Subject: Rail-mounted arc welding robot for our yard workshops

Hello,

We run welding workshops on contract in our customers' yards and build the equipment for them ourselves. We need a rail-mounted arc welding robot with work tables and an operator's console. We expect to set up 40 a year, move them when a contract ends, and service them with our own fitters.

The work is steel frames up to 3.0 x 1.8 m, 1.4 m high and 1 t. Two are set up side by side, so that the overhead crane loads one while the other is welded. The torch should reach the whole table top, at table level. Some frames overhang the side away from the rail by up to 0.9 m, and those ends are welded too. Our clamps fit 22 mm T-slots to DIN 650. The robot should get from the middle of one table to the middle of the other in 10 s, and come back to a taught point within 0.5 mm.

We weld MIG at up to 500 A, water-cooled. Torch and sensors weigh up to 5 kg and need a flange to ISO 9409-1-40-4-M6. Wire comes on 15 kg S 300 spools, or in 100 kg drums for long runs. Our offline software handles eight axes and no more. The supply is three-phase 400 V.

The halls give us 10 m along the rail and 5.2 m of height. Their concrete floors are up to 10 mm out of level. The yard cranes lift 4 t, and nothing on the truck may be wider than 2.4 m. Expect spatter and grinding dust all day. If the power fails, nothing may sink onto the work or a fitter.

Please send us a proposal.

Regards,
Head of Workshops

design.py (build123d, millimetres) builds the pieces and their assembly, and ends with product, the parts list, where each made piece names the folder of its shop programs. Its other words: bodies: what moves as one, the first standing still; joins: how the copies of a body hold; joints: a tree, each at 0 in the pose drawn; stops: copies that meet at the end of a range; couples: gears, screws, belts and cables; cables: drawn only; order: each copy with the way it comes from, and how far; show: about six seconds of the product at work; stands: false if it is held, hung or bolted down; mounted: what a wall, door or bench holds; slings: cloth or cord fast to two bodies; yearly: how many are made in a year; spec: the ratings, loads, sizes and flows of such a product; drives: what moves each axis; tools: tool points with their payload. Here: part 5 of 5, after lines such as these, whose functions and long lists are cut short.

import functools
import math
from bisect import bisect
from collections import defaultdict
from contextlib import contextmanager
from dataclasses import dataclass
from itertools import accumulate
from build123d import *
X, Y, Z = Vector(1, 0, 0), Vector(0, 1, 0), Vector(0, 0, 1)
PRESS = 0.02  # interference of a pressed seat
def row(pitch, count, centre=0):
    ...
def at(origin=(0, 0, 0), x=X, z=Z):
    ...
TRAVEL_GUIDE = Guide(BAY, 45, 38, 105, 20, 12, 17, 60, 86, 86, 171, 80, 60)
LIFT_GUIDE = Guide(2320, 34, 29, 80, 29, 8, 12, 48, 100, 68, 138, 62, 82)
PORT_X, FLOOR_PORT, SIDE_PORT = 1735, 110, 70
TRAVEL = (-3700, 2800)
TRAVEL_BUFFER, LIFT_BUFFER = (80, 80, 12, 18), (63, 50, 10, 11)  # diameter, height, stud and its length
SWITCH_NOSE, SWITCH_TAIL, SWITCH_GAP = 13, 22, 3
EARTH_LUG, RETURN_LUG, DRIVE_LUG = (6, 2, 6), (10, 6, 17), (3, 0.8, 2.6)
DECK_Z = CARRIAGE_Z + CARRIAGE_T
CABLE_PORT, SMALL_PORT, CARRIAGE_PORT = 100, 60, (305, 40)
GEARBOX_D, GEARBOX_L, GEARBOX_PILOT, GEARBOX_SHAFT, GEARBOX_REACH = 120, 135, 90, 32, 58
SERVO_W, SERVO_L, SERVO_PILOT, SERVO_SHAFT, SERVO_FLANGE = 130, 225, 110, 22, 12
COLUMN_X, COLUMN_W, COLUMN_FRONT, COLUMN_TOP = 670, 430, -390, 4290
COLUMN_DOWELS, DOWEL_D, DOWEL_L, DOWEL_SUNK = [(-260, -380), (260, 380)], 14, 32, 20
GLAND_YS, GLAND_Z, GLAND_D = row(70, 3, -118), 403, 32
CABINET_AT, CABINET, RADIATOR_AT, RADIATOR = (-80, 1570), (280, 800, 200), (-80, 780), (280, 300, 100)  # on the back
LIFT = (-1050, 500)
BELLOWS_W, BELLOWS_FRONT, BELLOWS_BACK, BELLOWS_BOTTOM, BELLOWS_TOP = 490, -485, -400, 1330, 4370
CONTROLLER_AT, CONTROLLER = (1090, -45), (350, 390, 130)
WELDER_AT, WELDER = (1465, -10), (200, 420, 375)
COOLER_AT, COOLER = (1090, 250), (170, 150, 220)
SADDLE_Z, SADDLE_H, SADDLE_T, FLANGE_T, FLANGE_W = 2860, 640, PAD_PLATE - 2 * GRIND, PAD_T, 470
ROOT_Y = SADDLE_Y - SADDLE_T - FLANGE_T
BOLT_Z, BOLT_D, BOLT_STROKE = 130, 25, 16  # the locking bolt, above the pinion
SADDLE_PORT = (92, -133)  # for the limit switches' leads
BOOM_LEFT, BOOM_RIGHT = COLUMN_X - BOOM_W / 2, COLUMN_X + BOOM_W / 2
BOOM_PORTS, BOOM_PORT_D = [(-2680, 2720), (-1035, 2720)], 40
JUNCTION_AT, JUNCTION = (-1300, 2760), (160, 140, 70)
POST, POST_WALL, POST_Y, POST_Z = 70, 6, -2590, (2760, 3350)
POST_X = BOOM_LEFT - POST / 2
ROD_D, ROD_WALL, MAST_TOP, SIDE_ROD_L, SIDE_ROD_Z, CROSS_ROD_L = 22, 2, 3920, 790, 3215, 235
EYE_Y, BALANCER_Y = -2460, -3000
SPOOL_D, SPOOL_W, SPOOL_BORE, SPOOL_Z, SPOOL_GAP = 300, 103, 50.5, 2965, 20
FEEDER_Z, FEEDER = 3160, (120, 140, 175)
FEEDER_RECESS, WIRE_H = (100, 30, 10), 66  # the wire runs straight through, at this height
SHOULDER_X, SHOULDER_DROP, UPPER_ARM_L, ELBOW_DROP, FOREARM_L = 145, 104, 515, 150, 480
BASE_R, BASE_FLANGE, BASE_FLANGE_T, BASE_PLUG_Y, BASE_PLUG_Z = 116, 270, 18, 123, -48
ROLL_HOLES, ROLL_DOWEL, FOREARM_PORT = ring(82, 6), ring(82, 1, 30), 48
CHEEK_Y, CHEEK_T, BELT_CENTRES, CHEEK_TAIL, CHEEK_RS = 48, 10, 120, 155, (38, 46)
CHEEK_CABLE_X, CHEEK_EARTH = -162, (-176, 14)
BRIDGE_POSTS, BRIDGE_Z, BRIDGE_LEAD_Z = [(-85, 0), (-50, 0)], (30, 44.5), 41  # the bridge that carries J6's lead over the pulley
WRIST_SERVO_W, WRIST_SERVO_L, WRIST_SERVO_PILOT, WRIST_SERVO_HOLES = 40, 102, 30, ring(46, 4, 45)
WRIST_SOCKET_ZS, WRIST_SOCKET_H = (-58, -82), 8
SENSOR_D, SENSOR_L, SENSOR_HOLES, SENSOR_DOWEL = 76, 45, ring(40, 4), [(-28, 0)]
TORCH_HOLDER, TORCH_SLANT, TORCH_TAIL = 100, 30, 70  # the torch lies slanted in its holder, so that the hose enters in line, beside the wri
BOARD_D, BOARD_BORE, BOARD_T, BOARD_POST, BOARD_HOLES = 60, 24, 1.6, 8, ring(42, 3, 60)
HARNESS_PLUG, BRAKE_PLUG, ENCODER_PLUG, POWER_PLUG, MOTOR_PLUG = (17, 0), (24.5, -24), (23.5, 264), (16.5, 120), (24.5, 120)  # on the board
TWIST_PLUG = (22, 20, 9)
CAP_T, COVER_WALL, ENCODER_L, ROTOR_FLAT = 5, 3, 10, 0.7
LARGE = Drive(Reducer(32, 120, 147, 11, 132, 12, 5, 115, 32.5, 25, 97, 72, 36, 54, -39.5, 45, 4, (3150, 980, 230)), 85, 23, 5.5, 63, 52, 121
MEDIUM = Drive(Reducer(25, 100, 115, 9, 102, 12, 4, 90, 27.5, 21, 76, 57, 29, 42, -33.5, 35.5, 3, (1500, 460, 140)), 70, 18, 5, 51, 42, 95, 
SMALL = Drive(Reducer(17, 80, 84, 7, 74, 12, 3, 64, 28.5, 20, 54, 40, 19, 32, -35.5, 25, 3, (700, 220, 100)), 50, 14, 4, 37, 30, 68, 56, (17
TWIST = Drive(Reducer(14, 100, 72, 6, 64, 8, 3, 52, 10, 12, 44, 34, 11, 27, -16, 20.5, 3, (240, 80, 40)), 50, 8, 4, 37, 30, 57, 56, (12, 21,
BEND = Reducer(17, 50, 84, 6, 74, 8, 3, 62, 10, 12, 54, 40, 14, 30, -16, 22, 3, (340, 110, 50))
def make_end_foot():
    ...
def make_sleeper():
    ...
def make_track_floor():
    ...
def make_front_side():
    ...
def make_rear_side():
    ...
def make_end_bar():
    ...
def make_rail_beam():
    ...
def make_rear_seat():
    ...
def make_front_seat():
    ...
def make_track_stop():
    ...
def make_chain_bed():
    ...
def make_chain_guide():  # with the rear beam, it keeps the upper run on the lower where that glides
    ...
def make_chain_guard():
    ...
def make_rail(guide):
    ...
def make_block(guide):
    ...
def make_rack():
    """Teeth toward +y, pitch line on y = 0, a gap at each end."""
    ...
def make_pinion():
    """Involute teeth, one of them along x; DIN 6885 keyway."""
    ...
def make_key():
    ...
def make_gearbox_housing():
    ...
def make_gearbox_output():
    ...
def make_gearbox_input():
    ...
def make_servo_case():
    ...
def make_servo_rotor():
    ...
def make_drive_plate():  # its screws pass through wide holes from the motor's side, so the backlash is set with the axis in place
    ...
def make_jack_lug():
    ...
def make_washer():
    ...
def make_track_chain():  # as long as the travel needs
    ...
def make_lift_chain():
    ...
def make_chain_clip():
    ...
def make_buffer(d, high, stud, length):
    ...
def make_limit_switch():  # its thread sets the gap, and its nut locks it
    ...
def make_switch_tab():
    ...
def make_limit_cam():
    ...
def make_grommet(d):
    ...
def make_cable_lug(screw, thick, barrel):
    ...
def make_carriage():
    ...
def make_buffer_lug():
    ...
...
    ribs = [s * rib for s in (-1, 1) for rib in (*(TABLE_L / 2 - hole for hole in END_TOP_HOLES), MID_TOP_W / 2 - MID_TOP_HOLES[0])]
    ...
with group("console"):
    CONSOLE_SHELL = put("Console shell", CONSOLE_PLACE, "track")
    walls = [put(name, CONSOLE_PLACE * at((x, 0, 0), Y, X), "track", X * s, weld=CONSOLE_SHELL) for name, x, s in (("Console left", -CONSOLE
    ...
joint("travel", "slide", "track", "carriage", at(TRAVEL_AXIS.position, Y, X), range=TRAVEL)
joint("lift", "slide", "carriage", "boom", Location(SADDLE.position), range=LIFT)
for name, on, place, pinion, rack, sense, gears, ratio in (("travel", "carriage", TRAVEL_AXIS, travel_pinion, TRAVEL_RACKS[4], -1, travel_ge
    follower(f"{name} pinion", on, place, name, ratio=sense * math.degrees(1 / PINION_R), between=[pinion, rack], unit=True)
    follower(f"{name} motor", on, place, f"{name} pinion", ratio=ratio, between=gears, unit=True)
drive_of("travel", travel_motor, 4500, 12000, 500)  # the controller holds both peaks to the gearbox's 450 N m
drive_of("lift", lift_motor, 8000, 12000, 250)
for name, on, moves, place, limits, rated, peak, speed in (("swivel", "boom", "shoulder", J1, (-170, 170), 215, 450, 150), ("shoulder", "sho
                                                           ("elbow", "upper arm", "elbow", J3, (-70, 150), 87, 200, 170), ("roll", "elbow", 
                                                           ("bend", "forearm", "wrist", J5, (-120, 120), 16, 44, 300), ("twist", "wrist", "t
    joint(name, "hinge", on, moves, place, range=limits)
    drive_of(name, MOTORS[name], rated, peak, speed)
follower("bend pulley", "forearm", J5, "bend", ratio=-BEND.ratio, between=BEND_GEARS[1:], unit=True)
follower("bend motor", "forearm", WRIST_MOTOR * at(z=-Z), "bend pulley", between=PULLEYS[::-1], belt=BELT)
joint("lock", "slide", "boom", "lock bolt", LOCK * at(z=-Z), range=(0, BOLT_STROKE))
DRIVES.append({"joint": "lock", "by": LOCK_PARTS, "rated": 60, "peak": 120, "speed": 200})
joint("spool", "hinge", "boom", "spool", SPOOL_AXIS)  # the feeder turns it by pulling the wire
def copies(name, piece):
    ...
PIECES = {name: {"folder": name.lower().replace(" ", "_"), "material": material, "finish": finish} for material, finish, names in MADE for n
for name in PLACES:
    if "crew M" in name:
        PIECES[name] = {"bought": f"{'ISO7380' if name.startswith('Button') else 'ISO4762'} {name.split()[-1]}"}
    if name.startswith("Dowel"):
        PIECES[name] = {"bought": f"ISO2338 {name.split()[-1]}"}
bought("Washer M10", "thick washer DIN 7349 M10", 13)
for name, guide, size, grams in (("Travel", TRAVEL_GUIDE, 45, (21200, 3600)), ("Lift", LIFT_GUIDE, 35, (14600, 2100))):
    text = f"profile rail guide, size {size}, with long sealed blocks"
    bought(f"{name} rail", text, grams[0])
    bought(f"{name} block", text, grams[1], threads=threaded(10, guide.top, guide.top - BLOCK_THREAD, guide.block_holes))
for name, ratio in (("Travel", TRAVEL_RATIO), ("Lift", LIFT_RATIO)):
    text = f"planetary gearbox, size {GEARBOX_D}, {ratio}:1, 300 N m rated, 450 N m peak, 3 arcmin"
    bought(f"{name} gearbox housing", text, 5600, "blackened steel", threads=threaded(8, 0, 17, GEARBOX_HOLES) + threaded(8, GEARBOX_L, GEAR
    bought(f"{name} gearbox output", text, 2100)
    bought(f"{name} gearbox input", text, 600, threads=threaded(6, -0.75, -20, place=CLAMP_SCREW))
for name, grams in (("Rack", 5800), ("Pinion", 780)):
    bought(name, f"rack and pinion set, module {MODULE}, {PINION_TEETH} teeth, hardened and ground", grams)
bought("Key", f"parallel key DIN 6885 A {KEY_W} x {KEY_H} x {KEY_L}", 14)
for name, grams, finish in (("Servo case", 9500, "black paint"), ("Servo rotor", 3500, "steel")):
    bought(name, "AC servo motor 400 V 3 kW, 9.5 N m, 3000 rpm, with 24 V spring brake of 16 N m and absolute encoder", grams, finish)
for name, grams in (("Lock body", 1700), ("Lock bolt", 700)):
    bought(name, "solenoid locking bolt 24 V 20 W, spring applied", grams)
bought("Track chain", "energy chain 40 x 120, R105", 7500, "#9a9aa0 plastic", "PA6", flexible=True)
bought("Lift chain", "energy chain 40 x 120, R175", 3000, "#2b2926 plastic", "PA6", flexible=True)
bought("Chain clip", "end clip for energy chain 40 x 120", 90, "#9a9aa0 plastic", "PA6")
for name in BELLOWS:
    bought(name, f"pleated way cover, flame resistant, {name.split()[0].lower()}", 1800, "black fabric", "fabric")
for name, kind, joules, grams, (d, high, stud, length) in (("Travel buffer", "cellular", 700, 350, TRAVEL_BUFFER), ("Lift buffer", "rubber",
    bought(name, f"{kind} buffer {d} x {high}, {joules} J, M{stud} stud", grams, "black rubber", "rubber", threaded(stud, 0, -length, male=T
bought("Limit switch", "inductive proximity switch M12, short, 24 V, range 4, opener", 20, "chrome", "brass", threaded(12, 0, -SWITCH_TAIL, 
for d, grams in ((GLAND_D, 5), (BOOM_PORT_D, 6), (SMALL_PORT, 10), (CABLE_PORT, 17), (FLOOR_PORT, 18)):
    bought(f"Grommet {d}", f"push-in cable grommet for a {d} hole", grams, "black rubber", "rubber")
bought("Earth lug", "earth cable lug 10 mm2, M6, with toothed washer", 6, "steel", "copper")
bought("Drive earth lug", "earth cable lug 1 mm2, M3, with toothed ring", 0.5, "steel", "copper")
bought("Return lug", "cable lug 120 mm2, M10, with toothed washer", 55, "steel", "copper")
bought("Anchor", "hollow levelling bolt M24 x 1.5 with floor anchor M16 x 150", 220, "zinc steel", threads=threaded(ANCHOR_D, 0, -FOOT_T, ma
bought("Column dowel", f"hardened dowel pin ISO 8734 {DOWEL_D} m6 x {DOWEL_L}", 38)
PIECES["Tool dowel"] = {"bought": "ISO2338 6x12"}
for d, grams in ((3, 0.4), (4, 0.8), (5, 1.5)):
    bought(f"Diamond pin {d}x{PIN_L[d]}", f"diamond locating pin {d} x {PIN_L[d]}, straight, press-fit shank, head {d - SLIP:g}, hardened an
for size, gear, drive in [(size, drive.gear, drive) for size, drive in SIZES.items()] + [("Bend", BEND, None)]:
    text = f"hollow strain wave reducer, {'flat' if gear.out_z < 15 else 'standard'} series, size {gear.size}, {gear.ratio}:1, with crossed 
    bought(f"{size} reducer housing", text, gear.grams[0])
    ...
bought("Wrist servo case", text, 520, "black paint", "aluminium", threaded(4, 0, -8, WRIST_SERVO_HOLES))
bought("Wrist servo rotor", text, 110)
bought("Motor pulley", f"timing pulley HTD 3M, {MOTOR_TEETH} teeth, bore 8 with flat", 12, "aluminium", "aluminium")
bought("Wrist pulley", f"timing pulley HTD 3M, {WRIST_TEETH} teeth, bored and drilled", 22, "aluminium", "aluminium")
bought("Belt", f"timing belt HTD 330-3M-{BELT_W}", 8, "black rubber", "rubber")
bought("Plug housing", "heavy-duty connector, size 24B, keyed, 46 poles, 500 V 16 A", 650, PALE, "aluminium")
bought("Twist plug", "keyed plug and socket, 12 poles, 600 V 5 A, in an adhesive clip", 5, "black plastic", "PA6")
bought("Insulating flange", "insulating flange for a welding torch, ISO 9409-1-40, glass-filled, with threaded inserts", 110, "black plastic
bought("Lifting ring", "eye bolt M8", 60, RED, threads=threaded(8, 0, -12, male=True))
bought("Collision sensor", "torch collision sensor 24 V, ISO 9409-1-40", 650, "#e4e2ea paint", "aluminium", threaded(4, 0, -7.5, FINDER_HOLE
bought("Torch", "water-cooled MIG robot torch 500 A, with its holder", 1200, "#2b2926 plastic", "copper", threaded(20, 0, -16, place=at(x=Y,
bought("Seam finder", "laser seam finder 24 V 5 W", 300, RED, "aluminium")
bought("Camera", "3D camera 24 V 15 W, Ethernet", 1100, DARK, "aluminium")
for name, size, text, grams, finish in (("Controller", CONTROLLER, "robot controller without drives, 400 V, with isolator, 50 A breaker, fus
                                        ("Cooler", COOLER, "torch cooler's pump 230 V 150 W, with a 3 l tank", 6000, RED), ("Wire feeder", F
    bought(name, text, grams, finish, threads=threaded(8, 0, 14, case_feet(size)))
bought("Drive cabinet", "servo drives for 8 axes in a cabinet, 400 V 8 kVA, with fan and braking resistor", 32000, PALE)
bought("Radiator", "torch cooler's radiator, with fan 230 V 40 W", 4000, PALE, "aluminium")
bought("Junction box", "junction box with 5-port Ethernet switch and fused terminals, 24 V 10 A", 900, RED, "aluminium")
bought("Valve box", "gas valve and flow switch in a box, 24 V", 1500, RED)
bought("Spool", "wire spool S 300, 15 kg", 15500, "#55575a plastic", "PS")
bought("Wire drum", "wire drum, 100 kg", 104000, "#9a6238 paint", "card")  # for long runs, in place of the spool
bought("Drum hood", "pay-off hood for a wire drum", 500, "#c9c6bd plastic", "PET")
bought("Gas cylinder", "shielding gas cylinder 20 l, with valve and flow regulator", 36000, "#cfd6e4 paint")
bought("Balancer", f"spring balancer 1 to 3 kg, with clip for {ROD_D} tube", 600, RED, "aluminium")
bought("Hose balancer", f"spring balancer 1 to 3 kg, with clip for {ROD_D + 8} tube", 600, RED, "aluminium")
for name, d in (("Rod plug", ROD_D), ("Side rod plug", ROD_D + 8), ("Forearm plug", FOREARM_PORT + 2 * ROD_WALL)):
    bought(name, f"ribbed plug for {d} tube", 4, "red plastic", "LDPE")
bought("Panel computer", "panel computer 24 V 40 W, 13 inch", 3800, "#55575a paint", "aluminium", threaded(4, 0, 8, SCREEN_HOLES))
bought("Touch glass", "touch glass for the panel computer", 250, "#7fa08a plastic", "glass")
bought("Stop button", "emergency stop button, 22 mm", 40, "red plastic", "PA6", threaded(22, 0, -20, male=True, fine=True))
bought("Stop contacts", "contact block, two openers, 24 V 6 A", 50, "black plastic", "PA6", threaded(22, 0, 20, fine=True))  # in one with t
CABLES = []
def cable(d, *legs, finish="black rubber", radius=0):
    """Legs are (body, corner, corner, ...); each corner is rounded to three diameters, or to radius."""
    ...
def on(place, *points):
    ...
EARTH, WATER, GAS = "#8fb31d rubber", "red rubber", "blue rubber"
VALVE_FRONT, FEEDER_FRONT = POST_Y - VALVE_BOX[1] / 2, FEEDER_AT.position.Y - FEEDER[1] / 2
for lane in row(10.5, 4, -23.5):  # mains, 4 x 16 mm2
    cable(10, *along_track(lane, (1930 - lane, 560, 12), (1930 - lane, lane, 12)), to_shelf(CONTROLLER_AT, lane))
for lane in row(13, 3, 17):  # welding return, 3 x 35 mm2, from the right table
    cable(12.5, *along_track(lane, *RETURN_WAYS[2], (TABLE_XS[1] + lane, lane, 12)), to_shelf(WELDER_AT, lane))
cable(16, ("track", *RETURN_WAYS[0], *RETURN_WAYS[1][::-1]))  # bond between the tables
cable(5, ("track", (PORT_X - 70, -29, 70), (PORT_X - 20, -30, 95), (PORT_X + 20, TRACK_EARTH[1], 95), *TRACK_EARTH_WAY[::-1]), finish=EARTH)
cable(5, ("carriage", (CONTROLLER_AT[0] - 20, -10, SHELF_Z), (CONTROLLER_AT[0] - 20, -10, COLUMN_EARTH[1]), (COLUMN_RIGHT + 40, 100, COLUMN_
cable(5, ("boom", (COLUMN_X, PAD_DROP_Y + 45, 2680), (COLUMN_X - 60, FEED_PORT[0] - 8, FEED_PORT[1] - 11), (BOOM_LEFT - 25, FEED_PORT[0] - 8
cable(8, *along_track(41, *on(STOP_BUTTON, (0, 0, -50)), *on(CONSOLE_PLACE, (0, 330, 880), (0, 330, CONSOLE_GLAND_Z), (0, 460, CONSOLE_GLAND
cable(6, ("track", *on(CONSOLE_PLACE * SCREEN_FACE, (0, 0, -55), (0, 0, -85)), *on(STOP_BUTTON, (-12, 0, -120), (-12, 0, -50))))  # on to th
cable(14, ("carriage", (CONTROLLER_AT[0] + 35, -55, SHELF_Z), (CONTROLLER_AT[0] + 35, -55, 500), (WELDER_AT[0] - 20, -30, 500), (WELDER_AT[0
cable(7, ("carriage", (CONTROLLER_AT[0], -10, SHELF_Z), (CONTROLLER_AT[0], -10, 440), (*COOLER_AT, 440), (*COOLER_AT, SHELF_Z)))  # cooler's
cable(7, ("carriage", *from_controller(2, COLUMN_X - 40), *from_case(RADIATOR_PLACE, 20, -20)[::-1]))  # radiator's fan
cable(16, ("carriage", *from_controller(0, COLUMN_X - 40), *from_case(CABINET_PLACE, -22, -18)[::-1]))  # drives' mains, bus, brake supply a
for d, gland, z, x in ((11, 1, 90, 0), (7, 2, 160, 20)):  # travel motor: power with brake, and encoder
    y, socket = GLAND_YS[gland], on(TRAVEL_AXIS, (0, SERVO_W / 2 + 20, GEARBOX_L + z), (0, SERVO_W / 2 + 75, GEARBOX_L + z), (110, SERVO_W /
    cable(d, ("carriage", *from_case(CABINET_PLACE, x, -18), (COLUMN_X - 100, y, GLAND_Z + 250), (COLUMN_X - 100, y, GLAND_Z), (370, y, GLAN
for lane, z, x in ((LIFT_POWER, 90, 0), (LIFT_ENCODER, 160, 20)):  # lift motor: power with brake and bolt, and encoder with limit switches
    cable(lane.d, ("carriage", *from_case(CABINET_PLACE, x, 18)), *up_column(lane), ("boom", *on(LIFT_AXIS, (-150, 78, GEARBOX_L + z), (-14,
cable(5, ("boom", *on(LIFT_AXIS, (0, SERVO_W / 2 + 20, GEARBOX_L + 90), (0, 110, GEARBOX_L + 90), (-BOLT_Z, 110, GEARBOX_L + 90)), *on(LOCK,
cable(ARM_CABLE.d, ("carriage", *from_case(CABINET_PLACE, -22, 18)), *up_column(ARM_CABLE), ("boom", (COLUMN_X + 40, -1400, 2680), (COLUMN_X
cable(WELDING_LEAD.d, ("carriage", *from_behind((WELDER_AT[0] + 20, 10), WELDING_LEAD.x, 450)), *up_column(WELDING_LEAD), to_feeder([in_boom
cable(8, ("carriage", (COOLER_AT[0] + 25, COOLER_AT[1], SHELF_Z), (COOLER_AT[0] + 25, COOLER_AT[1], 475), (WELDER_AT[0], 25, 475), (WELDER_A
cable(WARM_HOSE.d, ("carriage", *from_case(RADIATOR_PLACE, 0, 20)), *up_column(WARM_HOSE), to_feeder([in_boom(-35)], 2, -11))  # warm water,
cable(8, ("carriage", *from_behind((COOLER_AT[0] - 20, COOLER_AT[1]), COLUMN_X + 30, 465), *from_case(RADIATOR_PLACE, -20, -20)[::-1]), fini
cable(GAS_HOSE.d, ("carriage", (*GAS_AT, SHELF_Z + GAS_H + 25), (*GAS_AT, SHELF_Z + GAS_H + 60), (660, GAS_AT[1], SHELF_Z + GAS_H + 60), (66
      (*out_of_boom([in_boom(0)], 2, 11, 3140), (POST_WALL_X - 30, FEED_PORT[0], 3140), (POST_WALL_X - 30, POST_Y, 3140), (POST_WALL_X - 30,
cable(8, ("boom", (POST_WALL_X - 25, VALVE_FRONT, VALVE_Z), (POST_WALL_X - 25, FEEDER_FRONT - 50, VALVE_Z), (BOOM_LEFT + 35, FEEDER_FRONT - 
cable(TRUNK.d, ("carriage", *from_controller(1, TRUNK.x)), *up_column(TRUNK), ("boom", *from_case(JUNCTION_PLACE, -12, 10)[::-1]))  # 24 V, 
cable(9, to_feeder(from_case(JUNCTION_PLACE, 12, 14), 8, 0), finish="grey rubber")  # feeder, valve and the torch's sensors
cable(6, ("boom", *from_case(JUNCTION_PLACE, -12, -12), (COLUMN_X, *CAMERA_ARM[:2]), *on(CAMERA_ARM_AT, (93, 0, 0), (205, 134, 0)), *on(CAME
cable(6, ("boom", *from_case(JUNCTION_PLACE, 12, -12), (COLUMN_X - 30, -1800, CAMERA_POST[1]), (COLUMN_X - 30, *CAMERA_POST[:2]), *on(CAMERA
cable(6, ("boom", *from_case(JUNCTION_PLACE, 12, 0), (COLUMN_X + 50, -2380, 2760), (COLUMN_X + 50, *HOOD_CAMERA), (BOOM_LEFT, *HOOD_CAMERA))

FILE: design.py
cable(6, ("boom", (BOOM_LEFT + 35, FEEDER_FRONT, 3185), (BOOM_LEFT + 35, FEEDER_FRONT - 40, 3185), (POST_WALL_X - 50, FEEDER_FRONT - 40, 3185), (POST_WALL_X - 50, VALVE_FRONT, 3185)), finish="grey rubber")  # gas valve
junction = on(TRAVEL_AXIS, (0, SERVO_W / 2 + 20, GEARBOX_L + 160), (0, SERVO_W / 2 + 95, GEARBOX_L + 160))

for switch, s in zip(TRAVEL_SWITCHES, (-1, 1)):  # the travel's limit switches join the motor's encoder cable at its plug
    tail, port = on(switch, (0, 0, -SWITCH_TAIL), (0, 0, -SWITCH_TAIL - 55)), (CARRIAGE_PORT[0] + 4 * s, CARRIAGE_PORT[1])
    cable(4, ("carriage", *tail, (*port, tail[-1].Z), (*port, DECK_Z + 30), *junction[::-1]), finish="grey rubber")
for switch, s in zip(LIFT_SWITCHES, (1, -1)):  # so do the lift's
    tail, x, z = on(switch, (0, 0, -SWITCH_TAIL), (0, 0, -SWITCH_TAIL - 15)), COLUMN_X + SADDLE_PORT[0], SADDLE_Z + SADDLE_PORT[1] + 3 * s
    cable(4, ("boom", *tail, (tail[1].X, tail[1].Y, z), (x, tail[1].Y, z), (x, ROOT_Y - 40, z), *on(LIFT_AXIS, (60, 78, GEARBOX_L + 160), (14, 78, GEARBOX_L + 160))), finish="grey rubber")

# The welding wire bends round no less than WIRE_R, in its liner and in the torch hose
WIRE_R = 110
wire, inlet = Vector(POST_WALL_X - SPOOL_GAP - SPOOL_W / 2, POST_Y, SPOOL_Z + SPOOL_D / 2 - 3.5), up(FEEDER_AT, WIRE_H, 0, FEEDER[1] / 2).position
cable(5, ("boom", wire, *((p.X, inlet.Y + WIRE_R + 10, p.Z) for p in (wire, inlet)), inlet), radius=WIRE_R)
# The torch hose carries current, wire, gas, water and the sensors' leads. It hangs on the balancer's rope and slides through the elbow's ring, so the arm draws what slack it needs
hook, hose_tail = Vector(POST_X, BALANCER_Y, 3010), on(TORCH_AT * TORCH_BODY, (-TORCH_TAIL - 330, 0, 0), (-TORCH_TAIL, 0, 0))
cable(18, ("boom", *on(FEEDER_AT, (0, FEEDER_RECESS[2] - FEEDER[1] / 2, WIRE_H), (0, -FEEDER[1] / 2 - 80, WIRE_H)), hook + Y * 85, hook - Y * 230, (POST_X, BALANCER_Y - 230, 2350)),
      ("elbow", *on(HOSE_RING, (0, 330, 22), (0, -165, 22))), ("tool", *hose_tail), radius=WIRE_R + 40)
cable(2, ("boom", (POST_X, BALANCER_Y, SIDE_ROD_Z - 145), hook + Z * 9), finish="steel")  # that rope
cable(4, ("tool", hose_tail[1], *on(TORCH_AT, (30, -45, 50), (0, -60, 50), (0, -30, 50))), finish="grey rubber")  # seam finder
cable(4, ("tool", hose_tail[1], *on(TORCH_AT, (20, -35, -55), (-25, 0, -62), (-25, 0, -SENSOR_D / 2))), finish="grey rubber")  # collision sensor

# The arm's harness passes each hollow shaft, and branches behind each joint to the plugs of its board; it thins as it goes
cable(11, ("boom", *on(PLUG, (0, 0, 0)), *on(BASE, (0, 90, BASE_PLUG_Z), (0, 55, -25), (0, 0, -25))), ("shoulder", *on(SHOULDER, (0, 0, -42), (60, -8, -48))))
cable(8, ("shoulder", *on(SHOULDER, (60, -8, -48), (SHOULDER_X - 36.5, -8, -67.5), (SHOULDER_X - 36.5, -42, -67.5), (SHOULDER_X - 32, -60, -72), (SHOULDER_X - 31, -140, -73), (SHOULDER_X + 7, -140, -SHOULDER_DROP - 7), (SHOULDER_X, -95, -SHOULDER_DROP))), ("upper arm", *on(UPPER_ARM, (0, 0, 32), (70, 0, 32))))
cable(2, ("upper arm", *on(UPPER_ARM, (70, 0, 32)), *on(UPPER_ARM_LUG, (26, 0, 18), (19, 0, 1.5), (4 * DRIVE_LUG[0], 0, 1.5))), finish=EARTH)
cable(7, ("upper arm", *on(UPPER_ARM, (70, 0, 32), (UPPER_ARM_L, 0, 32))), ("elbow", *on(ELBOW, (0, -85, 0), (0, -125, 10), (0, -125, -37), (0, -31, -37), (0, -18, -75), (0, 0, -ELBOW_DROP))), ("forearm", *on(FOREARM, (100, 0, 0))))
twist_plug = J6 * at((0, 0, TWIST.end_z - TWIST_PLUG[2] / 2))
cable(5, ("forearm", *on(FOREARM, (100, 0, 0)), *on(CHEEK_AT, (CHEEK_CABLE_X, 0, -CHEEK_Y), (CHEEK_CABLE_X, 0, BRIDGE_LEAD_Z), (0, 0, BRIDGE_LEAD_Z))), ("wrist", *on(WRIST, (0, -18.5, 0)), *on(twist_plug, (9.5, 0, 0), (0, 0, 0))))
cable(2, ("forearm", *on(FOREARM, (100, 0, 0)), *on(CHEEK_AT, (CHEEK_CABLE_X, 4, -CHEEK_Y), (CHEEK_CABLE_X, 4, 25)), *on(CHEEK_LUG, (25, 0, 15), (25, 0, 1.5), (4 * DRIVE_LUG[0], 0, 1.5))), finish=EARTH)
for z, finish in zip(WRIST_SOCKET_ZS, ("orange rubber", "grey rubber")):
    cable(3, ("forearm", *on(FOREARM, (100, 0, 0)), *on(WRIST_MOTOR, (-42, 0, z), (-WRIST_SERVO_W / 2 - WRIST_SOCKET_H, 0, z))), finish=finish)
beside, middle, edge, level = TWIST.brake / 2 + 2.5, -TWIST_PLUG[0] / 4, TWIST_PLUG[1] / 2, TWIST.end_z - TWIST_PLUG[2] / 2
PHASE_LEADS = row(1.5, 3)
for y in PHASE_LEADS:  # J6's motor
    cable(1.4, ("wrist", *on(up(J6, 0, 0, y), (-TWIST_PLUG[0], 0, level), (-beside - 1, 0, TWIST.end_z - 1), (-beside, 0, TWIST.back_z - 10), (-beside - 2.5, 0, TWIST.back_z - 2), (-beside - 4, 0, TWIST.lead_z), (2 - TWIST.stator / 2, 0, TWIST.lead_z))), finish="orange rubber")
cable(2, ("wrist", *on(J6, (middle, -edge, level), (0, -beside, level)), *on(J6 * TWIST.earth_face, (4 * DRIVE_LUG[0], 0, 1.5))), finish=EARTH)
for x, z in ((0, TWIST.encoder_z - 2), (-3, TWIST.back_z - 8)):  # its encoder and brake
    cable(2, ("wrist", *on(J6, (middle + x, edge, level), (x, beside + 1, level), (x, beside + 1, z - 4), (x, TWIST.brake / 2, z))), finish="grey rubber")
for place, drive, body in ((J1, LARGE, "boom"), (J2, LARGE, "shoulder"), (J3, MEDIUM, "elbow"), (J4, SMALL, "elbow")):
    board, rim = place * at((0, 0, drive.end_z - BOARD_POST), X, -Z), max(drive.brake, BOARD_D) / 2 + 7
    high, near, far = 28, drive.brake / 2 + 4 + (drive is SMALL) * 5, drive.can / 2 + 7
    z, plug = drive.end_z - BOARD_POST - high, lambda r, angle: on(board * Rot(0, 0, angle), (r, 0, high), (r, 0, BOARD_T))
    cable(3, (body, *on(place, (0, 0, z)), *plug(*POWER_PLUG)), finish="orange rubber")
    for y in PHASE_LEADS:
        pin = plug(MOTOR_PLUG[0], MOTOR_PLUG[1] + math.degrees(2 * y / MOTOR_PLUG[0]))
        cable(1.4, (body, *pin[::-1], *on(up(place, 0, 0, y), (-near, 0, z - y), (-near, 0, drive.back_z - 14), (-far, 0, drive.back_z - 2), (-far, 0, drive.lead_z), (2 - drive.stator / 2, 0, drive.lead_z))), finish="orange rubber")
    cable(2, (body, *on(place, (0, 0, z), (0, -near, z), (0, -near, drive.back_z - 26)), *on(place * drive.earth_face, *((k * DRIVE_LUG[0], 0, 1.5) for k in (7, 4)))), finish=EARTH)
    cable(3, (body, *on(place, (0, 0, z)), *plug(*HARNESS_PLUG)), finish="grey rubber")
    for (r, angle), depth in ((ENCODER_PLUG, BOARD_POST + ENCODER_L / 2), (BRAKE_PLUG, BOARD_POST + ENCODER_L + 8)):  # round the board's rim to encoder and brake
        cable(2, (body, *on(board * Rot(0, 0, angle), (r, 0, BOARD_T), (r, 0, 11), (rim, 0, 11), (rim, 0, -depth), (drive.brake / 2, 0, -depth))), finish="grey rubber")

if __name__ == "__main__":
    assembly = Compound(children=[
        *copies("Track floor", make_track_floor()),  # Track floor
        *copies("Front side", make_front_side()),  # Front side
        *copies("Rear side", make_rear_side()),  # Rear side
        *copies("End foot", make_end_foot()),  # End foot
        *copies("Sleeper", make_sleeper()),  # Sleeper
        *copies("Rail beam", make_rail_beam()),  # Rail beam
        *copies("Front seat", make_front_seat()),  # Front seat
        *copies("Rear seat", make_rear_seat()),  # Rear seat
        *copies("End bar", make_end_bar()),  # End bar
        *copies("Limit cam", make_limit_cam()),  # Limit cam
        *copies("Track stop", make_track_stop()),  # Track stop
        *copies("Chain bed", make_chain_bed()),  # Chain bed
        *copies("Chain guide", make_chain_guide()),  # Chain guide
        *copies("Chain guard", make_chain_guard()),  # Chain guard
        *copies("Anchor", make_anchor()),  # Anchor
        *copies("Travel rail", make_rail(TRAVEL_GUIDE)),  # Travel rail
        *copies("Grommet 110", make_grommet(FLOOR_PORT)),  # Grommet 110
        *copies("Earth lug", make_cable_lug(*EARTH_LUG)),  # Earth lug
        *copies("Rack", make_rack()),  # Rack
        *copies("Chain clip", make_chain_clip()),  # Chain clip
        *copies("Travel block", make_block(TRAVEL_GUIDE)),  # Travel block
        *copies("Carriage", make_carriage()),  # Carriage
        *copies("Buffer lug", make_buffer_lug()),  # Buffer lug
        *copies("Switch tab", make_switch_tab()),  # Switch tab
        *copies("Jack lug", make_jack_lug()),  # Jack lug
        *copies("Grommet 60", make_grommet(SMALL_PORT)),  # Grommet 60
        *copies("Grommet 100", make_grommet(CABLE_PORT)),  # Grommet 100
        *copies("Drive plate", make_drive_plate()),  # Drive plate
        *copies("Washer M10", make_washer()),  # Washer M10
        *copies("Travel gearbox housing", make_gearbox_housing()),  # Travel gearbox housing
        *copies("Travel gearbox output", make_gearbox_output()),  # Travel gearbox output
        *copies("Travel gearbox input", make_gearbox_input()),  # Travel gearbox input
        *copies("Key", make_key()),  # Key
        *copies("Pinion", make_pinion()),  # Pinion
        *copies("Servo case", make_servo_case()),  # Servo case
        *copies("Servo rotor", make_servo_rotor()),  # Servo rotor
        *copies("Travel buffer", make_buffer(*TRAVEL_BUFFER)),  # Travel buffer
        *copies("Limit switch", make_limit_switch()),  # Limit switch
        *copies("Track chain", make_track_chain()),  # Track chain
        *copies("Column dowel", make_dowel(DOWEL_D + PRESS, DOWEL_L)),  # Column dowel
        *copies("Column foot", make_column_foot()),  # Column foot
        *copies("Column front", make_column_front()),  # Column front
        *copies("Column side", make_column_side()),  # Column side
        *copies("Diaphragm A", make_diaphragm(0)),  # Diaphragm A
        *copies("Diaphragm B", make_diaphragm(1)),  # Diaphragm B
        *copies("Diaphragm C", make_diaphragm(2)),  # Diaphragm C
        *copies("Column back", make_column_back()),  # Column back
        *copies("Column top", make_column_top()),  # Column top
        *copies("Gusset", make_gusset()),  # Gusset
        *copies("Lift seat", make_lift_seat()),  # Lift seat
        *copies("Rack seat", make_rack_seat()),  # Rack seat
        *copies("Ladder", make_ladder()),  # Ladder
        *copies("Lift stop", make_lift_stop()),  # Lift stop
        *copies("Bellows cap", make_bellows_cap()),  # Bellows cap
        *copies("Chain arm", make_chain_arm()),  # Chain arm
        *copies("Chain upright", make_chain_upright()),  # Chain upright
        *copies("Chain bracket", make_chain_bracket()),  # Chain bracket
        *copies("Grommet 32", make_grommet(GLAND_D)),  # Grommet 32
        *copies("Lift rail", make_rail(LIFT_GUIDE)),  # Lift rail
        *copies("Lift block", make_block(LIFT_GUIDE)),  # Lift block
        *copies("Shelf", make_shelf()),  # Shelf
        *copies("Shelf flange", make_shelf_flange()),  # Shelf flange
        *copies("Shelf rib", make_shelf_rib()),  # Shelf rib
        *copies("Peg", make_peg()),  # Peg
        *copies("Hoop", make_hoop()),  # Hoop
        *copies("Gas socket", make_gas_socket()),  # Gas socket
        *copies("Saddle", make_saddle()),  # Saddle
        *copies("Saddle cheek", make_saddle_cheek()),  # Saddle cheek
        *copies("Chain toe", make_chain_toe()),  # Chain toe
        *copies("Saddle frame", make_saddle_frame()),  # Saddle frame
        *copies("Lift buffer", make_buffer(*LIFT_BUFFER)),  # Lift buffer
        *copies("Lift gearbox housing", make_gearbox_housing()),  # Lift gearbox housing
        *copies("Lift gearbox output", make_gearbox_output()),  # Lift gearbox output
        *copies("Lift gearbox input", make_gearbox_input()),  # Lift gearbox input
        *copies("Lock body", make_lock_body()),  # Lock body
        *copies("Lock bolt", make_lock_bolt()),  # Lock bolt
        *copies("Boom bottom", make_boom_bottom()),  # Boom bottom
        *copies("Boom web", make_boom_web()),  # Boom web
        *copies("Boom left", make_boom_left()),  # Boom left
        *copies("Boom right", make_boom_right()),  # Boom right
        *copies("Boom top", make_boom_top()),  # Boom top
        *copies("Boom nose", make_boom_nose()),  # Boom nose
        *copies("Boom flange", make_boom_flange()),  # Boom flange
        *copies("Root gusset", make_root_gusset()),  # Root gusset
        *copies("Arm pad", make_arm_pad()),  # Arm pad
        *copies("Lifting eye", make_lifting_eye()),  # Lifting eye
        *copies("Hose eye", make_hose_eye()),  # Hose eye
        *copies("Post", make_post()),  # Post
        *copies("Post cap", make_post_cap()),  # Post cap
        *copies("Mast", make_mast()),  # Mast
        *copies("Cross rod", make_cross_rod()),  # Cross rod
        *copies("Side rod", make_side_rod()),  # Side rod
        *copies("Spool axle", make_spool_axle()),  # Spool axle
        *copies("Feeder shelf", make_feeder_shelf()),  # Feeder shelf
        *copies("Feeder bracket", make_feeder_bracket()),  # Feeder bracket
        *copies("Root mast", make_root_mast()),  # Root mast
        *copies("Camera post", make_camera_post()),  # Camera post
        *copies("Camera arm", make_camera_arm()),  # Camera arm
        *copies("Camera plate", make_camera_plate()),  # Camera plate
        *copies("Grommet 40", make_grommet(BOOM_PORT_D)),  # Grommet 40
        *copies("Junction box", make_wall_case(JUNCTION)),  # Junction box
        *copies("Large cap", make_cap("large")),  # Large cap
        *copies("Base", make_base()),  # Base
        *copies("Large motor housing", make_motor_housing(LARGE)),  # Large motor housing
        *copies("Large outer ring", make_bearing_ring(LARGE, outer=True)),  # Large outer ring
        *copies("Large inner ring", make_bearing_ring(LARGE, outer=False)),  # Large inner ring
        *copies("Large stator", make_stator(LARGE)),  # Large stator
        *copies("Large reducer housing", make_reducer_housing(LARGE.gear)),  # Large reducer housing
        *copies("Large wave generator", make_wave_generator(LARGE.gear)),  # Large wave generator
        *copies("Large reducer output", make_reducer_output(LARGE.gear)),  # Large reducer output
        *copies("Large rotor shaft", make_rotor_shaft(LARGE)),  # Large rotor shaft
        *copies("Large rotor", make_rotor(LARGE)),  # Large rotor
        *copies("Large brake", make_brake_body(LARGE)),  # Large brake
        *copies("Large brake disc", make_brake_disc(LARGE)),  # Large brake disc
        *copies("Large encoder", make_encoder_body(LARGE)),  # Large encoder
        *copies("Large encoder disc", make_encoder_disc(LARGE)),  # Large encoder disc
        *copies("Drive earth lug", make_cable_lug(*DRIVE_LUG)),  # Drive earth lug
        *copies("Joint board", make_joint_board()),  # Joint board
        *copies("Plug housing", make_plug_housing()),  # Plug housing
        *copies("Shoulder", make_shoulder()),  # Shoulder
        *copies("Large cable tube", make_cable_tube(LARGE)),  # Large cable tube
        *copies("Large tube bush", make_tube_bush(LARGE)),  # Large tube bush
        *copies("Large clamp ring", make_clamp_ring(LARGE.gear)),  # Large clamp ring
        *copies("Upper arm", make_upper_arm()),  # Upper arm
        *copies("Elbow", make_elbow()),  # Elbow
        *copies("Medium motor housing", make_motor_housing(MEDIUM)),  # Medium motor housing
        *copies("Medium outer ring", make_bearing_ring(MEDIUM, outer=True)),  # Medium outer ring
        *copies("Medium inner ring", make_bearing_ring(MEDIUM, outer=False)),  # Medium inner ring
        *copies("Medium stator", make_stator(MEDIUM)),  # Medium stator
        *copies("Medium reducer housing", make_reducer_housing(MEDIUM.gear)),  # Medium reducer housing
        *copies("Medium wave generator", make_wave_generator(MEDIUM.gear)),  # Medium wave generator
        *copies("Medium reducer output", make_reducer_output(MEDIUM.gear)),  # Medium reducer output
        *copies("Medium rotor shaft", make_rotor_shaft(MEDIUM)),  # Medium rotor shaft
        *copies("Medium rotor", make_rotor(MEDIUM)),  # Medium rotor
        *copies("Medium brake", make_brake_body(MEDIUM)),  # Medium brake
        *copies("Medium brake disc", make_brake_disc(MEDIUM)),  # Medium brake disc
        *copies("Medium encoder", make_encoder_body(MEDIUM)),  # Medium encoder
        *copies("Medium encoder disc", make_encoder_disc(MEDIUM)),  # Medium encoder disc
        *copies("Small motor housing", make_motor_housing(SMALL)),  # Small motor housing
        *copies("Small outer ring", make_bearing_ring(SMALL, outer=True)),  # Small outer ring
        *copies("Small inner ring", make_bearing_ring(SMALL, outer=False)),  # Small inner ring
        *copies("Small stator", make_stator(SMALL)),  # Small stator
        *copies("Small reducer housing", make_reducer_housing(SMALL.gear)),  # Small reducer housing
        *copies("Small wave generator", make_wave_generator(SMALL.gear)),  # Small wave generator
        *copies("Small reducer output", make_reducer_output(SMALL.gear)),  # Small reducer output
        *copies("Small rotor shaft", make_rotor_shaft(SMALL)),  # Small rotor shaft
        *copies("Small rotor", make_rotor(SMALL)),  # Small rotor
        *copies("Small brake", make_brake_body(SMALL)),  # Small brake
        *copies("Small brake disc", make_brake_disc(SMALL)),  # Small brake disc
        *copies("Small encoder", make_encoder_body(SMALL)),  # Small encoder
        *copies("Small encoder disc", make_encoder_disc(SMALL)),  # Small encoder disc
        *copies("Lifting ring", make_lifting_ring()),  # Lifting ring
        *copies("Medium cable tube", make_cable_tube(MEDIUM)),  # Medium cable tube
        *copies("Medium tube bush", make_tube_bush(MEDIUM)),  # Medium tube bush
        *copies("Medium clamp ring", make_clamp_ring(MEDIUM.gear)),  # Medium clamp ring
        *copies("Roll flange", make_roll_flange()),  # Roll flange
        *copies("Small cable tube", make_cable_tube(SMALL)),  # Small cable tube
        *copies("Small tube bush", make_tube_bush(SMALL)),  # Small tube bush
        *copies("Forearm", make_forearm()),  # Forearm
        *copies("Forearm plug", make_tube_plug(FOREARM_PORT + 2 * ROD_WALL)),  # Forearm plug
        *copies("Cheek", make_cheek()),  # Cheek
        *copies("Bend reducer housing", make_reducer_housing(BEND)),  # Bend reducer housing
        *copies("Bend wave generator", make_wave_generator(BEND)),  # Bend wave generator
        *copies("Bend reducer output", make_reducer_output(BEND)),  # Bend reducer output
        *copies("Wrist pulley", make_wrist_pulley()),  # Wrist pulley
        *copies("Wrist servo case", make_wrist_servo_case()),  # Wrist servo case
        *copies("Wrist servo rotor", make_wrist_servo_rotor()),  # Wrist servo rotor
        *copies("Motor pulley", make_motor_pulley()),  # Motor pulley
        *copies("Belt", make_belt()),  # Belt
        *copies("Cable bridge", make_cable_bridge()),  # Cable bridge
        *copies("Bend cable tube", make_bend_cable_tube()),  # Bend cable tube
        *copies("Wrist", make_wrist()),  # Wrist
        *copies("Twist motor housing", make_motor_housing(TWIST)),  # Twist motor housing
        *copies("Twist outer ring", make_bearing_ring(TWIST, outer=True)),  # Twist outer ring
        *copies("Twist inner ring", make_bearing_ring(TWIST, outer=False)),  # Twist inner ring
        *copies("Twist stator", make_stator(TWIST)),  # Twist stator
        *copies("Twist reducer housing", make_reducer_housing(TWIST.gear)),  # Twist reducer housing
        *copies("Twist wave generator", make_wave_generator(TWIST.gear)),  # Twist wave generator
        *copies("Twist reducer output", make_reducer_output(TWIST.gear)),  # Twist reducer output
        *copies("Twist rotor shaft", make_rotor_shaft(TWIST)),  # Twist rotor shaft
        *copies("Twist rotor", make_rotor(TWIST)),  # Twist rotor
        *copies("Twist brake", make_brake_body(TWIST)),  # Twist brake
        *copies("Twist brake disc", make_brake_disc(TWIST)),  # Twist brake disc
        *copies("Twist encoder", make_encoder_body(TWIST)),  # Twist encoder
        *copies("Twist encoder disc", make_encoder_disc(TWIST)),  # Twist encoder disc
        *copies("Twist plug", make_twist_plug()),  # Twist plug
        *copies("Tool flange", make_tool_flange()),  # Tool flange
        *copies("Medium cap", make_cap("medium")),  # Medium cap
        *copies("Small cap", make_cap("small")),  # Small cap
        *copies("Shoulder cover", make_motor_cover("shoulder")),  # Shoulder cover
        *copies("Elbow cover", make_motor_cover("elbow")),  # Elbow cover
        *copies("Belt cover", make_belt_cover()),  # Belt cover
        *copies("Tool dowel", make_dowel(6, 12)),  # Tool dowel
        *copies("Insulating flange", make_insulator()),  # Insulating flange
        *copies("Collision sensor", make_collision_sensor()),  # Collision sensor
        *copies("Torch", make_torch()),  # Torch
        *copies("Seam finder", make_seam_finder()),  # Seam finder
        *copies("Lower bellows", make_bellows(SADDLE_Z - SADDLE_H / 2 - BELLOWS_BOTTOM, LIFT[1])),  # Lower bellows
        *copies("Upper bellows", make_bellows(BELLOWS_TOP - SADDLE_Z - SADDLE_H / 2, -LIFT[0])),  # Upper bellows
        *copies("Lift chain", make_lift_chain()),  # Lift chain
        *copies("Drive guard", make_drive_guard()),  # Drive guard
        *copies("Drum shelf", make_drum_shelf()),  # Drum shelf
        *copies("Wire drum", make_wire_drum()),  # Wire drum
        *copies("Drum hood", make_drum_hood()),  # Drum hood
        *copies("Controller", make_case(CONTROLLER, 4)),  # Controller
        *copies("Welder", make_case(WELDER, 12)),  # Welder
        *copies("Cooler", make_case(COOLER, 8)),  # Cooler
        *copies("Drive cabinet", make_wall_case(CABINET, 20)),  # Drive cabinet
        *copies("Radiator", make_wall_case(RADIATOR, 15)),  # Radiator
        *copies("Gas cylinder", make_gas_cylinder()),  # Gas cylinder
        *copies("Wire feeder", make_wire_feeder()),  # Wire feeder
        *copies("Valve box", make_valve_box()),  # Valve box
        *copies("Spool", make_spool()),  # Spool
        *copies("Spool washer", make_spool_washer()),  # Spool washer
        *copies("Balancer", make_balancer(ROD_D)),  # Balancer
        *copies("Hose balancer", make_balancer(ROD_D + 8)),  # Hose balancer
        *copies("Rod plug", make_tube_plug(ROD_D)),  # Rod plug
        *copies("Side rod plug", make_tube_plug(ROD_D + 8)),  # Side rod plug
        *copies("Camera", make_camera()),  # Camera
        *copies("Hood", make_hood()),  # Hood
        *copies("Hood end", make_hood_end()),  # Hood end
        *copies("Table side", make_table_side()),  # Table side
        *copies("Table end", make_table_end()),  # Table end
        *copies("Table rib", make_table_rib()),  # Table rib
        *copies("Table back", make_table_back()),  # Table back
        *copies("Table foot", make_table_foot()),  # Table foot
        *copies("Middle top", make_middle_top()),  # Middle top
        *copies("End top", make_end_top()),  # End top
        *copies("Return lug", make_cable_lug(*RETURN_LUG)),  # Return lug
        *copies("Console shell", make_console_shell()),  # Console shell
        *copies("Console left", make_console_left()),  # Console left
        *copies("Console right", make_console_right()),  # Console right
        *copies("Console back", make_console_back()),  # Console back
        *copies("Console floor", make_console_floor()),  # Console floor
        *copies("Panel computer", make_panel_computer()),  # Panel computer
        *copies("Touch glass", make_touch_glass()),  # Touch glass
        *copies("Stop button", make_stop_button()),  # Stop button
        *copies("Stop contacts", make_stop_contacts()),  # Stop contacts
        *copies("Console door", make_console_door()),  # Console door
        *copies("Screw M2.5x8", make_screw(2.5, 8)),  # Screw M2.5x8
        *copies("Screw M3x12", make_screw(3, 12)),  # Screw M3x12
        *copies("Screw M3x14", make_screw(3, 14)),  # Screw M3x14
        *copies("Screw M3x16", make_screw(3, 16)),  # Screw M3x16
        *copies("Screw M3x18", make_screw(3, 18)),  # Screw M3x18
        *copies("Screw M3x20", make_screw(3, 20)),  # Screw M3x20
        *copies("Screw M3x25", make_screw(3, 25)),  # Screw M3x25
        *copies("Screw M3x30", make_screw(3, 30)),  # Screw M3x30
        *copies("Screw M3x35", make_screw(3, 35)),  # Screw M3x35
        *copies("Screw M4x8", make_screw(4, 8)),  # Screw M4x8
        *copies("Screw M4x10", make_screw(4, 10)),  # Screw M4x10
        *copies("Screw M4x12", make_screw(4, 12)),  # Screw M4x12
        *copies("Screw M4x14", make_screw(4, 14)),  # Screw M4x14
        *copies("Screw M4x16", make_screw(4, 16)),  # Screw M4x16
        *copies("Screw M4x18", make_screw(4, 18)),  # Screw M4x18
        *copies("Screw M4x20", make_screw(4, 20)),  # Screw M4x20
        *copies("Screw M4x25", make_screw(4, 25)),  # Screw M4x25
        *copies("Screw M4x30", make_screw(4, 30)),  # Screw M4x30
        *copies("Screw M4x40", make_screw(4, 40)),  # Screw M4x40
        *copies("Screw M5x25", make_screw(5, 25)),  # Screw M5x25
        *copies("Screw M5x30", make_screw(5, 30)),  # Screw M5x30
        *copies("Screw M6x10", make_screw(6, 10)),  # Screw M6x10
        *copies("Screw M6x18", make_screw(6, 18)),  # Screw M6x18
        *copies("Screw M6x20", make_screw(6, 20)),  # Screw M6x20
        *copies("Screw M6x25", make_screw(6, 25)),  # Screw M6x25
        *copies("Screw M8x12", make_screw(8, 12)),  # Screw M8x12
        *copies("Screw M8x14", make_screw(8, 14)),  # Screw M8x14
        *copies("Screw M8x20", make_screw(8, 20)),  # Screw M8x20
        *copies("Screw M8x25", make_screw(8, 25)),  # Screw M8x25
        *copies("Screw M8x30", make_screw(8, 30)),  # Screw M8x30
        *copies("Screw M8x35", make_screw(8, 35)),  # Screw M8x35
        *copies("Screw M10x16", make_screw(10, 16)),  # Screw M10x16
        *copies("Screw M10x25", make_screw(10, 25)),  # Screw M10x25
        *copies("Screw M10x30", make_screw(10, 30)),  # Screw M10x30
        *copies("Screw M10x40", make_screw(10, 40)),  # Screw M10x40
        *copies("Screw M10x50", make_screw(10, 50)),  # Screw M10x50
        *copies("Screw M12x25", make_screw(12, 25)),  # Screw M12x25
        *copies("Screw M12x35", make_screw(12, 35)),  # Screw M12x35
        *copies("Screw M12x40", make_screw(12, 40)),  # Screw M12x40
        *copies("Screw M16x35", make_screw(16, 35)),  # Screw M16x35
        *copies("Screw M16x40", make_screw(16, 40)),  # Screw M16x40
        *copies("Screw M20x50", make_screw(20, 50)),  # Screw M20x50
        *copies("Button screw M3x6", make_button_screw(3, 6)),  # Button screw M3x6
        *copies("Button screw M4x6", make_button_screw(4, 6)),  # Button screw M4x6
        *copies("Button screw M5x12", make_button_screw(5, 12)),  # Button screw M5x12
        *copies("Diamond pin 3x8", make_diamond_pin(3)),  # Diamond pin 3x8
        *copies("Diamond pin 4x10", make_diamond_pin(4)),  # Diamond pin 4x10
        *copies("Diamond pin 5x12", make_diamond_pin(5)),  # Diamond pin 5x12
        *copies("Dowel 3x14", make_dowel(3, 14)),  # Dowel 3x14
        *copies("Dowel 4x10", make_dowel(4, 10)),  # Dowel 4x10
        *copies("Dowel 4x16", make_dowel(4, 16)),  # Dowel 4x16
        *copies("Dowel 5x12", make_dowel(5, 12)),  # Dowel 5x12
        *copies("Dowel 5x18", make_dowel(5, 18)),  # Dowel 5x18
        *copies("Dowel 16x30", make_dowel(16, 30)),  # Dowel 16x30
    ])

product = {
    "name": "Travelling-column arc welding robot, 8 axes",
    "yearly": 40,

    "pieces": PIECES,
    "bodies": {"track": [], **{body: names for body, names in BODIES.items() if body != "track"}},
    "joins": JOINS,
    "joints": JOINTS,
    "stops": [{"joint": name, "at": end, "between": [buffer, stop]} for name, ends, buffers, stops in (("travel", TRAVEL, TRAVEL_BUFFERS, TRACK_STOPS), ("lift", LIFT, LIFT_BUFFERS, LIFT_STOPS)) for end, buffer, stop in zip(ends, buffers, stops)]
    + [{"joint": "lock", "at": end, "between": LOCK_PARTS[::-1]} for end in (0, BOLT_STROKE)],
    "couples": COUPLES,
    "drives": DRIVES,
    "tools": [{"on": TOOL_FLANGE, "at": xyz(TOOL.position), "payload_kg": 5}],
    "slings": [[TRACK_CHAIN, "track", "carriage"], [LIFT_CHAIN, "carriage", "boom"], *([f"{name}-1", "carriage", "boom"] for name in BELLOWS)],
    # Supply: 3 x 400 V 63 A comes by the track chain to the controller's isolator and breakers, which pass 40 A on to the welder, 16 A to the drive cabinet, and 230 V 1 A to the cooler's pump and fan.
    # Earth: a core in each power cable, and a lug of its own on track, column, boom, upper arm, cheek and each of the arm's motor housings, so that no bearing carries it. The console has 24 V only.
    # Drive cabinet, 560 V link, two 30 A peak channels: travel and lift motors (4 x 2.5 + 2 x 0.75 mm2 for the brake); their encoders and the four limit switches answer on the thinner leads.
    # Drive cabinet, 320 V link, six channels of 12, 12, 7, 3, 3 and 3 A peak: the arm's motors, by the arm cable, its plug and the harness (1 mm2 to J3, then 0.5).
    # The arm's plug: 18 poles for the motors, 12 for the brakes, 12 for the encoders' data, 2 for 24 V, and the screens.
    # 24 V 20 A from the controller: brakes, locking bolt, panel, joint boards (fused 2 A), and the boom's junction box (fused 10 A).
    # That box feeds the three cameras, the feeder, the gas valve, the seam finder and the collision sensor; its switch gives each camera and the seam finder an Ethernet port.
    # Every brake has its own pair of cores, fused 1 A, behind both contacts of the safety relay; every encoder has its own data pair to its drive.
    # The boards of J1 to J4 carry their joints' plugs and make 5 V for the encoders, J4's for J5 and J6 too; they switch nothing.
    # The stop button opens both channels of the controller's safety relay: it takes the torque off all drives, drops the brakes and cuts the arc. The bolt drops half a second later, when the boom stands; its 24 V is buffered for that long.
    # The site's guard is wired in series with the button
    # Welding current, 500 A: welder, lift chain, feeder, torch hose, torch, which is insulated from the arm; back from the tables by the track chain.
    # Wire: spool, liner, feeder, torch hose. Gas, 20 l/min: cylinder, lift chain, valve box, feeder, torch hose. Water, 1.5 l/min: cooler, welder, welding lead, torch, and back by its own hose through the radiator.
    "cables": CABLES,
    "order": STEPS[0],
    "show": [
        {"move": {"travel": 230, "lift": -800, "swivel": -90, "shoulder": 3, "elbow": -10, "bend": 36}, "seconds": 1.3},
        {"move": {"lift": -1005}, "seconds": 0.6},
        {"move": {"travel": 2500, "spool": 360}, "seconds": 1.8, "steady": True},
        {"move": {"travel": -600, "lift": 300, "swivel": 40, "shoulder": -35, "elbow": 10, "roll": -60, "bend": 50, "twist": 120}, "seconds": 1.8},
        {"move": {"travel": -2900, "lift": -960, "swivel": -55, "shoulder": 40, "elbow": -25, "roll": 0, "bend": 12, "twist": 0}, "seconds": 1.5},
    ],
    "stands": False,
    "mounted": [*FEET, *TABLE_FEET, CONSOLE_SHELL],  # track, tables and console are anchored
    "spec": {
        "grams": 10_200_000,
        "volts": 400,
        "mates": [[TOOL_FLANGE, "PCD 40"]],
    },
}
